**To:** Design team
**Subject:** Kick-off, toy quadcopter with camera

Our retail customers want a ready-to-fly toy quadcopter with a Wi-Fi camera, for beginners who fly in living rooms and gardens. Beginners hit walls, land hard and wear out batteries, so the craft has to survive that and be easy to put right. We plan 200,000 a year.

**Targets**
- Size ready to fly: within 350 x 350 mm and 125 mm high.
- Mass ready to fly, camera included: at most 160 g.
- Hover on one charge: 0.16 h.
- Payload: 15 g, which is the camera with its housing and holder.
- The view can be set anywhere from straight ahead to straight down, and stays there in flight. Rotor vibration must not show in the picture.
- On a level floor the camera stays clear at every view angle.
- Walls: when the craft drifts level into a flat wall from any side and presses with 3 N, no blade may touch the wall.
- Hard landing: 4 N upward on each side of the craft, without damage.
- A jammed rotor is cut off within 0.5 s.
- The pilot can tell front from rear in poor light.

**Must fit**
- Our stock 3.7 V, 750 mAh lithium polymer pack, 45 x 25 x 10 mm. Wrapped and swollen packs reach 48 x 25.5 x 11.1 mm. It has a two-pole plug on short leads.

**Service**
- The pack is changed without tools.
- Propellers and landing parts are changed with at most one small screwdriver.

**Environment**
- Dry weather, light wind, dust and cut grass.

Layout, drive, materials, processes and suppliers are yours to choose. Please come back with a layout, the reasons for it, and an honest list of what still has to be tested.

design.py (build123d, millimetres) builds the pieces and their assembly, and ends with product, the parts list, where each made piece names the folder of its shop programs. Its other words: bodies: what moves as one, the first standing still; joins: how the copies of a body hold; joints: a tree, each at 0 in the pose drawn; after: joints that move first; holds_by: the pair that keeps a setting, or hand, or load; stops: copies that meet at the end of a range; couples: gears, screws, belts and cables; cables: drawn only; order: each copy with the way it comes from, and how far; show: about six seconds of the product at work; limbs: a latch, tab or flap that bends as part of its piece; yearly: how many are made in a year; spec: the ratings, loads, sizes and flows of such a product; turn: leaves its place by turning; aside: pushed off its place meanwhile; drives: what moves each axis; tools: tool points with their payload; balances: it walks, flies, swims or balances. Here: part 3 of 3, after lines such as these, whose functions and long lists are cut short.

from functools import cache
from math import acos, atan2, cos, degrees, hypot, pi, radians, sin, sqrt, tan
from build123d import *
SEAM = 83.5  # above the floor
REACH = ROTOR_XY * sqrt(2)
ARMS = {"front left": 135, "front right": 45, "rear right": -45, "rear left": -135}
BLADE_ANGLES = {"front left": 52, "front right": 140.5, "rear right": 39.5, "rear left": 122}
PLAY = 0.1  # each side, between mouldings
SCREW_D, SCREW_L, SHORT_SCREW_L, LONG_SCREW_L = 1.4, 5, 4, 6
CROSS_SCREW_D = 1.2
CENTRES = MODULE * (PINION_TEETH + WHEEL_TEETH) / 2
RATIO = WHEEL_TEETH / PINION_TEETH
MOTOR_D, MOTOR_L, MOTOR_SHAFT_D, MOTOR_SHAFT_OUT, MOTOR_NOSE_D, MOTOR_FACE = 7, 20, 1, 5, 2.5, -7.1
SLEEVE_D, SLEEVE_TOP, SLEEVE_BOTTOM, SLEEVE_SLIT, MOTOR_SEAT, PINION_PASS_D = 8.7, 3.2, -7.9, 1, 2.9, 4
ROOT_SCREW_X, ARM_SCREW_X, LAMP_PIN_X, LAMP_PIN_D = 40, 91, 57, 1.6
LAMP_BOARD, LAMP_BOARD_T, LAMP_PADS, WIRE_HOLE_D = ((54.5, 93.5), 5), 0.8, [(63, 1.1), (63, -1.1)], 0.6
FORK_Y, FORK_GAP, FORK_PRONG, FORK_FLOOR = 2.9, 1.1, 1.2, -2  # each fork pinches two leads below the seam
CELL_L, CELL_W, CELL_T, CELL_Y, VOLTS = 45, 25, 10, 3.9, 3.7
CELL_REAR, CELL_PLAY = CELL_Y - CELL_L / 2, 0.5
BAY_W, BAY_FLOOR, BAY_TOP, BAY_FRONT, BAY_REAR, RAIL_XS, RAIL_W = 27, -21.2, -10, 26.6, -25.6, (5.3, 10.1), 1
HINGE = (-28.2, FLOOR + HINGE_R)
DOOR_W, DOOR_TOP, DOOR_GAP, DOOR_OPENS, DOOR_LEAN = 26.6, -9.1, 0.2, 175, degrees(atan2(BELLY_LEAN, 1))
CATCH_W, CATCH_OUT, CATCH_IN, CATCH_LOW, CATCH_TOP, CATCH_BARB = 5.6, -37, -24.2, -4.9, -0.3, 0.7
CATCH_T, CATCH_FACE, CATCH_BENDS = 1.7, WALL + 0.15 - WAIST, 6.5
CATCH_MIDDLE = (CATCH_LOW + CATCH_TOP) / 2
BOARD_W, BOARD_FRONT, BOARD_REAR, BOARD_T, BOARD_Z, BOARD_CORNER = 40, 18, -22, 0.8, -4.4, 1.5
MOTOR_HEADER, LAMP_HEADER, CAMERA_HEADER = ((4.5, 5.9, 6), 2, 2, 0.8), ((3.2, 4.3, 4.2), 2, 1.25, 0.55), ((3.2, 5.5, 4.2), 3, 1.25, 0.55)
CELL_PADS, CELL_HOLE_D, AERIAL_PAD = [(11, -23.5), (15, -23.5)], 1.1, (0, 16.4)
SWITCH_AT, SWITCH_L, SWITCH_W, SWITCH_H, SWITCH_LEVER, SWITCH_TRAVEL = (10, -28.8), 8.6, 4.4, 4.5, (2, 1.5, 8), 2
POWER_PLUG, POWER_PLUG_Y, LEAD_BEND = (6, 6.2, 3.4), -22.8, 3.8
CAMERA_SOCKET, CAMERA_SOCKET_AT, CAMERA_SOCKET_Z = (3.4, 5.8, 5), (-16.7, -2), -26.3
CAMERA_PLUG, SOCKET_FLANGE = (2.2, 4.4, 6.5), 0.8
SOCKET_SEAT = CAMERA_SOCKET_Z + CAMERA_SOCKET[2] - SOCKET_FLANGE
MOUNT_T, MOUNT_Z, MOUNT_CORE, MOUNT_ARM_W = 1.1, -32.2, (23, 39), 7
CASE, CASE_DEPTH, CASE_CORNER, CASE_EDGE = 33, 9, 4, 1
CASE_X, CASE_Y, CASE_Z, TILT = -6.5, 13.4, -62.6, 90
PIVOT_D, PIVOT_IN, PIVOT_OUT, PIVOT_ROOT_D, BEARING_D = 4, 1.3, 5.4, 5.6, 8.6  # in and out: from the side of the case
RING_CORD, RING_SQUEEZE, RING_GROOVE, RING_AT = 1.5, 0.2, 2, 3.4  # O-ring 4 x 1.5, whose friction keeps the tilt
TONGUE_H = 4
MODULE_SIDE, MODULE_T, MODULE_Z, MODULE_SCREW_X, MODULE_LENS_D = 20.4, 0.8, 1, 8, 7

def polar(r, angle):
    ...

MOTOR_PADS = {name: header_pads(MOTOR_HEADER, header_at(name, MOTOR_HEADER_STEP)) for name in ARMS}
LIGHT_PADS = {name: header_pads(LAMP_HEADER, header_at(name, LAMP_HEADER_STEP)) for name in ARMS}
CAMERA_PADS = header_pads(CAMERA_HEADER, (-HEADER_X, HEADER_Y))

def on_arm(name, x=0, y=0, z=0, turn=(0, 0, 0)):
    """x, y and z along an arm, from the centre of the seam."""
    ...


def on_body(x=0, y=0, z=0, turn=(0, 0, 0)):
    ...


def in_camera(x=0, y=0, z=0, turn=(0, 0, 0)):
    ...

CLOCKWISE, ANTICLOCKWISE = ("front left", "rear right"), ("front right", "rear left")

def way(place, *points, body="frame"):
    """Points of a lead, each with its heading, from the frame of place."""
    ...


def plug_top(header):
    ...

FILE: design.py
def arm_leads(name):
    """From their plugs the pairs dip into the forks beside the screw bosses: the lamp's on the near side, the motor's on the far side."""
    arm, leads = on_arm(name), []
    x, y = polar(1, ARMS[name])
    near = -1 if x * y > 0 else 1  # the side of the arm that faces the headers
    colours = ("red", "blue") if name in CLOCKWISE else ("white", "black")
    low, along = FORK_FLOOR + WIRE_HOLE_D, (1, 0, 0)
    for k, (pad, colour) in enumerate(zip([*MOTOR_PADS[name], *LIGHT_PADS[name]], (*colours, "red", "black"))):
        motor, lane = k < 2, 1 - 2 * (k % 2)
        side, top = (-near, plug_top(MOTOR_HEADER)) if motor else (near, plug_top(LAMP_HEADER))
        fork = side * FORK_Y - near * lane * FORK_GAP / 4
        crest = (pad[0] + 4 * x * (1 if motor else 1.6), pad[1] + 4 * y, top + 4)
        through = way(on_body(), ((*pad, top), (0, 0, 1)), (crest, (x / 2, y, 0))) + way(arm, ((ROOT_SCREW_X - 1, fork, low), along))
        if motor:
            axis, tail, up = REACH - CENTRES, MOTOR_FACE + MOTOR_L, -near * lane * 1.4
            through += way(arm, ((ARM_SCREW_X + 0.5, fork, low), along), ((axis - 6.8, up, SLEEVE_TOP + 0.6), (1, 0, 0.8)), ((axis - 3.65, up, SLEEVE_TOP + 5), (0, 0, 1)),
                           ((axis - 3.65, up, tail - 0.3), (0, 0, 1)), ((axis - 1.55, up, tail + 1.75), along), ((axis + 0.55, up, tail - 0.4), (0, 0, -1)))
        else:
            end, across = LAMP_PADS[k % 2]
            through += way(arm, ((ROOT_SCREW_X + 1, fork, low), along), ((end - 2.6, -across, 3.4), along), ((end, -across, LAMP_BOARD_T), (0, 0, -1)))
        leads.append({"d": WIRE_HOLE_D, "finish": f"{colour} plastic", "through": through})
    return leads


def supply_leads():
    """Both pairs are over 30 long, so the plug is joined outside and then laid behind the cell. Drawn out, the board's pair lies
    in the catch's slot, above the cell's way; the cell's pair is its pull."""
    long, _, high = POWER_PLUG
    z, under_board, over_pad, leads = BAY_FLOOR + high / 2, BOARD_Z - LEAD_BEND, BAY_TOP - 1.2, []
    left, right, down = (-1, 0, 0), (1, 0, 0), (0, 0, -1)
    for side, (x, pad_y), colour in zip((1, -1), CELL_PADS, ("red", "black")):
        y = POWER_PLUG_Y + side
        own = way(on_body(), ((y - CELL_REAR - long - 1, CELL_REAR, over_pad - 2.6), (0, -1, 0)), ((-long, y, over_pad), right), ((long, y, over_pad), right),
                  ((long + (over_pad - z) / 2, y, (over_pad + z) / 2), down), ((long, y, z), left))
        board = way(on_body(), ((x, pad_y, BOARD_Z), down), ((x - LEAD_BEND - 0.4, y, under_board), left), ((-long, y, under_board), left),
                    ((-long - (under_board - z) / 2, y, (under_board + z) / 2), down), ((-long, y, z), right))
        leads += [{"d": 1.2, "finish": f"{colour} silicone", "through": through} for through in (own, board)]
    return leads


def camera_leads():
    """The pigtail has slack to be plugged in after the board is down. The camera's own leads enter on the axis of the tilt, and only twist."""
    (x, y), pitch, top, leads = CAMERA_SOCKET_AT, CAMERA_HEADER[2], plug_top(CAMERA_HEADER), []
    for k, pad, colour in zip((1, 0, -1), CAMERA_PADS, ("red", "white", "black")):
        pole, lane = y + pitch * k, -1.2 * k
        inside = way(on_body(), ((*pad, top), (0, 0, 1)), ((pad[0] - 4, pole, top + 4), (-1, 0, 0)), ((pad[0] - 8, pole, top - 1), (0, 0, -1)), ((x, pole, SOCKET_SEAT + SOCKET_FLANGE), (0, 0, -1)))
        loop = way(on_body(), ((x, pole, CAMERA_SOCKET_Z + 3 - CAMERA_PLUG[2]), (0, 0, -1)), ((x - 8, pole + 1, MOUNT_Z - 3), (-1, 0.1, -0.2)),
                   ((-45 - k, 4 + k, CASE_Z + 11), (0, 0.3, -1)), ((CASE_X - CASE / 2 - 10, CASE_Y - 1.5, CASE_Z - 2 + lane), (1, 0.2, 0)))
        loop += way(in_camera(), ((CASE / 2, lane, 0), (-1, 0, 0)), ((CASE / 2 - 1.5, lane, 0), (-1, 0, 0)), ((MODULE_SCREW_X - 2, lane, -3.4), (-1, 0, 0)), ((2.4, lane, MODULE_Z - MODULE_T), (0, 0, 1)), body="camera")
        leads += [{"d": d, "finish": f"{colour} plastic", "through": through} for d, through in ((WIRE_HOLE_D, inside), (1, loop))]
    return leads


def copies(name, numbers=range(1, 5)):
    return [f"{name}-{k}" for k in numbers]


def propeller_of(name):
    hand, names = ("Clockwise", CLOCKWISE) if name in CLOCKWISE else ("Anticlockwise", ANTICLOCKWISE)
    return f"{hand} propeller-{names.index(name) + 1}"


def made(folder, material, finish):
    return {"folder": folder, "material": material, "finish": finish}


def tapping(length, d=SCREW_D):
    return {"bought": f"TAPPING {d}x{length}"}


def connector(name, grams):
    return {"bought": name, "material": "PA6", "finish": WHITE, "grams": grams}


def spin(turns):
    return {f"{name} rotor": 360 * turns * (-1 if name in CLOCKWISE else 1) for name in ARMS}


NUMBERED = list(enumerate(ARMS, 1))
ABOVE, BELOW, AHEAD, BEHIND, LEFT = [0, 0, 1], [0, 0, -1], [0, 1, 0], [0, -1, 0], [-1, 0, 0]
WHITE, SILVER = "white plastic", "#a9a9ab plastic"
MOTOR = "coreless motor 7 x 20, knurled shaft 1, 3.7 V, 55000 rpm, 0.65 ohm"
SWITCH = "slide switch SPDT, 8.6 x 4.4, 2 mm travel, lever 8, right angle"
BUSH = {"bought": "sintered bronze bush 2 x 3 x 3", "material": "sintered bronze", "finish": "bronze", "grams": 0.08}
LENSES = [*copies("Front lens", (1, 2)), *copies("Rear lens", (1, 2))]
SOCKETS = [*copies("Motor socket"), *copies("Lamp socket"), "Pigtail socket-1"]
PLUGS = [*copies("Motor plug"), *copies("Lamp plug"), "Pigtail plug-1"]
DOOR_OPEN = {piece: [0, -22, -22] for piece in ("Battery door-1", "Cell pad-1")}

product = {
    "name": "Geared toy quadcopter with Wi-Fi camera",
    "yearly": 200000,
    "pieces": {
        "Lower shell": made("lower_shell", "PP", WHITE),
        "Upper shell": made("upper_shell", "PP", WHITE),
        "Motor holder": made("motor_holder", "PP-GF30", "#e4e4e0 plastic"),
        "Pinion": made("pinion", "PA6", "#eeeade plastic"),
        "Gear wheel": made("gear_wheel", "acetal (POM)", WHITE),
        "Rotor shaft": made("rotor_shaft", "stainless steel 420", "steel"),
        "Clockwise propeller": made("clockwise_propeller", "PP", "#f0f0ec plastic"),
        "Anticlockwise propeller": made("anticlockwise_propeller", "PP", "#f0f0ec plastic"),
        "Cap": made("cap", "ABS", "chrome"),
        "Gear cover": made("gear_cover", "PP", WHITE),
        "Guard": made("guard", "PP", WHITE),
        "Skid": made("skid", "PP", WHITE),
        "Front lens": made("lens", "PC", "#e8501e plastic"),
        "Rear lens": made("lens", "PC", "#14a05a plastic"),
        "Lamp board": made("lamp_board", "FR4", WHITE),
        "Main board": made("main_board", "FR4", "green plastic"),
        "Board damper": made("board_damper", "silicone", "grey rubber"),
        "Barometer foam": made("barometer_foam", "foam", "black foam"),
        "Barometer cover": made("barometer_cover", "foam", "black foam"),
        "Cell pad": made("cell_pad", "foam", "black foam"),
        "Battery tray": made("battery_tray", "PP", WHITE),
        "Battery door": made("battery_door", "ABS", WHITE),
        "Mount plate": made("mount_plate", "ABS", SILVER),
        "Camera cradle": made("camera_cradle", "ABS", SILVER),
        "Camera arm": made("camera_arm", "ABS", SILVER),
        "Camera front": made("camera_front", "ABS", SILVER),
        "Camera back": made("camera_back", "ABS", SILVER),
        "Camera face": made("camera_face", "PC", "black plastic"),
        "Motor can": {"bought": MOTOR, "material": "steel, nickel plated", "finish": "nickel", "grams": 3.31},
        "Motor shaft": {"bought": MOTOR, "material": "stainless steel", "finish": "steel", "grams": 0.18},
        "Lower bush": BUSH,
        "Upper bush": BUSH,
        "Power switch": {"bought": SWITCH, "material": "zinc steel", "finish": "zinc steel", "grams": 0.37},
        "Switch lever": {"bought": SWITCH, "material": "pom", "finish": WHITE, "grams": 0.04},
        "Aerial": {"bought": "wire aerial for 2.4 GHz, solid tinned copper, 31 long", "material": "copper", "finish": "tin", "grams": 0.07},
        "Cell": {"bought": "lithium polymer pouch cell 102545, 3.7 V, 750 mAh, 25C, with protection board and on-board thermistor", "material": "foil pouch, lithium polymer", "finish": "silver foil", "grams": 22},
        "Cell plug": connector("two-pole battery plug, 2 mm pitch, solid pins, 9 A", 0.25),
        "Cell socket": connector("two-pole battery socket, 2 mm pitch, solid pins, 9 A", 0.2),
        "Camera socket": connector("three-pole wire socket with flange, 1.25 mm pitch, 1 A", 0.1),
        "Camera plug": connector("three-pole wire plug, 1.25 mm pitch, 1 A", 0.1),
        "Motor socket": connector("two-pole keyed header, upright, 2 mm pitch, 2 A", 0.12),
        "Motor plug": connector("two-pole keyed crimp plug, 2 mm pitch, 2 A", 0.11),
        "Lamp socket": connector("two-pole keyed header, upright, 1.25 mm pitch, 1 A", 0.05),
        "Lamp plug": connector("two-pole keyed crimp plug, 1.25 mm pitch, 1 A", 0.05),
        "Pigtail socket": connector("three-pole keyed header, upright, 1.25 mm pitch, 1 A", 0.07),
        "Pigtail plug": connector("three-pole keyed crimp plug, 1.25 mm pitch, 1 A", 0.07),
        "Tilt ring": {"bought": f"ORING {PIVOT_D}x{RING_CORD}"},
        "Pivot washer": {"bought": "ISO7089 M2"},
        "Damping ball": {"bought": "rubber damping ball 14 x 11", "material": "rubber", "finish": "black rubber", "grams": 0.7},
        "Camera module": {"bought": "Wi-Fi camera module 0.3 MP with M7 lens, 3.7 V 1 W", "material": "FR4", "finish": "black plastic", "grams": 2.2},
        "Propeller screw": tapping(SCREW_L, CROSS_SCREW_D),
        **{name: tapping(SCREW_L) for name in ("Guard screw", "Cover screw", "Tray screw", "Arm screw", "Pivot screw")},
        "Module screw": tapping(SHORT_SCREW_L),
        **{name: tapping(LONG_SCREW_L) for name in ("Shell screw", "Board screw", "Case screw")},
    },
    "bodies": {
        "frame": ["Lower shell-1"],
        **{f"{name} rotor": [f"Rotor shaft-{k}", f"Gear wheel-{k}", propeller_of(name), f"Propeller screw-{k}", f"Cap-{k}"] for k, name in NUMBERED},
        **{f"{name} motor": [f"Motor shaft-{k}", f"Pinion-{k}"] for k, name in NUMBERED},
        "camera": ["Camera front-1", "Camera back-1", "Camera face-1", "Camera module-1", *copies("Module screw", (1, 2)), *copies("Case screw", (1, 2, 3))],
        "door": ["Battery door-1", "Cell pad-1"],
        "switch": ["Switch lever-1"],
    },
    "joins": [
        *([f"{piece}-{k}", f"Motor holder-{k}", "press"] for k, _ in NUMBERED for piece in ("Lower bush", "Upper bush", "Motor can")),
        *([f"Pinion-{k}", f"Motor shaft-{k}", "press"] for k, _ in NUMBERED),
        *([f"Gear wheel-{k}", f"Rotor shaft-{k}", "press"] for k, _ in NUMBERED),
        *([f"Cap-{k}", propeller_of(name), "press"] for k, name in NUMBERED),
        *([lens, "Lower shell-1", "snap"] for lens in LENSES),
        *([skid, "Lower shell-1", "snap"] for skid in copies("Skid", (1, 2))),
        *([ball, plate, "snap"] for ball in copies("Damping ball") for plate in ("Mount plate-1", "Camera cradle-1")),
        ["Mount plate-1", "Lower shell-1", "snap"],
        *([part, "Main board-1", "solder"] for part in ("Power switch-1", "Aerial-1", *SOCKETS)),
        *([plug, socket, "press"] for plug, socket in zip(PLUGS, SOCKETS)),
        ["Cell plug-1", "Cell socket-1", "press"],
        ["Camera plug-1", "Camera socket-1", "press"],
        ["Camera face-1", "Camera front-1", "glue"],
        ["Barometer foam-1", "Main board-1", "glue"],
        ["Barometer cover-1", "Barometer foam-1", "glue"],
        ["Cell pad-1", "Battery door-1", "glue"],
    ],
    "joints": [
        *({"name": f"{name} rotor", "type": "hinge", "on": "frame", "moves": f"{name} rotor", "at": list(on_arm(name, REACH).position), "axis": ABOVE} for name in ARMS),
        *({"name": f"{name} motor", "type": "hinge", "on": "frame", "moves": f"{name} motor", "at": list(on_arm(name, REACH - CENTRES).position), "axis": ABOVE} for name in ARMS),
        {"name": "camera tilt", "type": "hinge", "on": "frame", "moves": "camera", "at": list(in_camera().position), "axis": [-1, 0, 0], "range": [0, TILT], "holds_by": ["Tilt ring-1", "Camera front-1"]},
        {"name": "door", "type": "hinge", "on": "frame", "moves": "door", "at": list(on_body(0, *HINGE).position), "axis": [1, 0, 0], "range": [0, DOOR_OPENS], "after": {"door catch": CATCH_BENDS}, "holds_by": ["Battery door-1", "Upper shell-1"]},
        {"name": "switch", "type": "slide", "on": "frame", "moves": "switch", "at": list(on_body(*SWITCH_AT, BOARD_Z - SWITCH_W / 2).position), "axis": [-1, 0, 0], "range": [0, SWITCH_TRAVEL]},
    ],
    "limbs": [{"name": "door catch", "of": "Battery door-1", "box": [[-CATCH_W, CATCH_OUT - 1, CATCH_MIDDLE], [CATCH_W, CATCH_IN + 1, 1]], "at": [0, CATCH_IN - 0.5, SEAM + CATCH_MIDDLE], "axis": [1, 0, 0], "range": [0, CATCH_BENDS]}],
    "stops": [
        *({"joint": "camera tilt", "at": at, "between": ["Camera front-1", "Camera arm-1"]} for at in (0, TILT)),
        {"joint": "door", "at": 0, "between": ["Battery door-1", "Battery tray-1"]},
        {"joint": "door", "at": DOOR_OPENS, "between": ["Battery door-1", "Lower shell-1"]},
        *({"joint": "switch", "at": at, "between": ["Switch lever-1", "Power switch-1"]} for at in (0, SWITCH_TRAVEL)),
    ],
    "couples": [{"follows": f"{name} motor", "drive": f"{name} rotor", "ratio": -RATIO, "between": [f"Pinion-{k}", f"Gear wheel-{k}"]} for k, name in NUMBERED],
    # Hover: 4000 rpm, 3.5 mN m and 1 A a motor. Full throttle at 3.7 V: 5200 rpm, 6 mN m, 1.6 A and 53 g of thrust a rotor.
    "drives": [{"joint": f"{name} rotor", "by": [f"Motor can-{k}", f"Motor shaft-{k}"], "rated": 0.0035, "peak": 0.0059, "speed": 5200 * 6} for k, name in NUMBERED],
    "tools": [{"on": "Mount plate-1", "at": list(on_body(z=MOUNT_Z).position), "payload_kg": 0.015}],
    "balances": True,
    "cables": [*(lead for name in ARMS for lead in arm_leads(name)), *supply_leads(), *camera_leads()],
    "order": [
        *({"group": f"{name} drive", "steps": [
            {"put": [f"Motor holder-{k}"]},
            {"put": [f"Lower bush-{k}"], "from": BELOW, "travel": 5},
            {"put": [f"Upper bush-{k}"], "from": ABOVE, "travel": 5},
            {"put": [f"Motor can-{k}", f"Motor shaft-{k}"], "from": ABOVE, "travel": 30},
            {"put": [f"Pinion-{k}"], "from": BELOW, "travel": 8},
        ]} for k, name in NUMBERED),
        *({"group": f"{name} shaft", "steps": [{"put": [f"Rotor shaft-{k}"]}, {"put": [f"Gear wheel-{k}"], "from": ABOVE, "travel": 35}]} for k, name in NUMBERED),
        {"group": "controller", "steps": [
            {"put": ["Main board-1"]},
            {"put": ["Power switch-1", "Switch lever-1"], "from": BELOW, "travel": 5},
            {"put": ["Aerial-1", *SOCKETS], "from": ABOVE, "travel": 5},
            {"put": ["Barometer foam-1"], "from": ABOVE, "travel": 8},
            {"put": ["Barometer cover-1"], "from": ABOVE, "travel": 8},
        ]},
        {"group": "power plug", "steps": [{"put": ["Cell socket-1"]}, {"put": ["Cell plug-1"], "from": [1, 0, 0], "travel": 6}]},
        {"group": "door", "steps": [{"put": ["Battery door-1"]}, {"put": ["Cell pad-1"], "from": AHEAD, "travel": 15}]},
        {"group": "camera front", "steps": [
            {"put": ["Camera front-1"]},
            {"put": ["Camera face-1"], "from": AHEAD, "travel": 5},
            {"put": ["Camera module-1"], "from": BEHIND, "travel": 20},
            {"put": copies("Module screw", (1, 2)), "from": BEHIND, "travel": 15},
        ]},
        {"group": "camera", "steps": [
            {"put": ["Camera arm-1"]},
            {"put": ["Tilt ring-1", "Pivot washer-1"], "from": LEFT, "travel": 10},
            {"put": ["Pivot screw-1"], "from": LEFT, "travel": 10},
            {"put": ["@camera front"], "path": [[0, 3.7, 0], [-8, 0, 0], [0, 15, 0]]},
            {"put": ["Camera back-1"], "path": [[0, -TONGUE_H - 0.2, 0], [-30, 0, 0]]},
            {"put": copies("Case screw", (1, 2, 3)), "from": BEHIND, "travel": 15},
            {"put": ["Camera cradle-1"], "from": LEFT, "travel": 55},
            {"put": copies("Arm screw", (1, 2)), "from": LEFT, "travel": 10},
            {"put": copies("Damping ball"), "from": ABOVE, "travel": 10},
            {"put": ["Mount plate-1"], "from": ABOVE, "travel": 10},
        ]},
        {"put": ["Lower shell-1"]},
        {"put": LENSES, "from": BELOW, "travel": 20},
        {"put": ["Camera socket-1"], "from": ABOVE, "travel": 30},
        {"put": ["@door"], "turn": {"at": list(on_body(0, *HINGE).position), "axis": [1, 0, 0], "angle": -8}, "from": ABOVE, "travel": 30},
        {"put": ["Battery tray-1"], "from": ABOVE, "travel": 30},
        {"put": copies("Tray screw"), "from": ABOVE, "travel": 20},
        {"put": copies("Board damper"), "from": ABOVE, "travel": 10},
        # The cell's socket comes with the board, on its two leads. The board passes just above the dampers, and drops onto the tray's two pins.
        {"put": ["@controller"], "path": [[0, 0, BOARD_T + PLAY], [0, 4.5, 0], [0, 0, 15]]},
        {"put": copies("Board screw"), "from": ABOVE, "travel": 12},
        {"put": [f"@{name} drive" for name in ARMS], "from": ABOVE, "travel": 16},
        {"put": copies("Lamp board"), "from": ABOVE, "travel": 5},
        # All leads are soldered and crimped on the bench; here they are pressed into their forks and plugged in.
        {"put": PLUGS, "from": ABOVE, "travel": 10},
        {"put": ["Upper shell-1"], "from": ABOVE, "travel": 20},
        {"put": copies("Shell screw", range(1, 17)), "from": BELOW, "travel": 25},
        {"put": [f"@{name} shaft" for name in ARMS], "from": BELOW, "travel": 35},
        {"put": copies("Gear cover"), "from": BELOW, "travel": 10},
        {"put": copies("Cover screw", range(1, 9)), "from": BELOW, "travel": 12},
        {"put": copies("Guard"), "from": ABOVE, "travel": 22},
        {"put": copies("Guard screw"), "from": ABOVE, "travel": 10},
        {"put": [propeller_of(name) for name in ARMS], "from": ABOVE, "travel": 10},
        *({"put": [f"Propeller screw-{k}"], "from": [*polar(1, BLADE_ANGLES[name] + 90), 0], "travel": 8} for k, name in NUMBERED),
        {"put": copies("Cap"), "from": ABOVE, "travel": 5},
        {"put": ["@camera"], "from": AHEAD, "travel": 65},
        {"put": ["Camera plug-1"], "path": [[0, 0, -8], [-20, 0, 0]]},
        {"put": copies("Skid", (1, 2)), "from": BELOW, "travel": 10},
        {"put": ["Cell-1"], "from": BEHIND, "travel": 70, "aside": DOOR_OPEN},
        {"put": ["@power plug"], "from": BEHIND, "travel": 20, "aside": DOOR_OPEN},
    ],
    "show": [
        {"move": {"camera tilt": 60}, "seconds": 1},
        {"move": {"switch": SWITCH_TRAVEL}, "seconds": 0.5},
        {"light": True, "seconds": 0.5},
        {"move": spin(2), "seconds": 1.5},
        {"move": spin(12), "seconds": 3, "steady": True},
    ],
    "spec": {"grams": 102.5 + 17, "size": [318, 318, 113], "volts": VOLTS, "watts": 12.5, "run_hours": 0.16,
             "loads": [{"on": skid, "newtons": 4, "way": ABOVE} for skid in copies("Skid", (1, 2))]},  # a hard landing, six times the weight
}
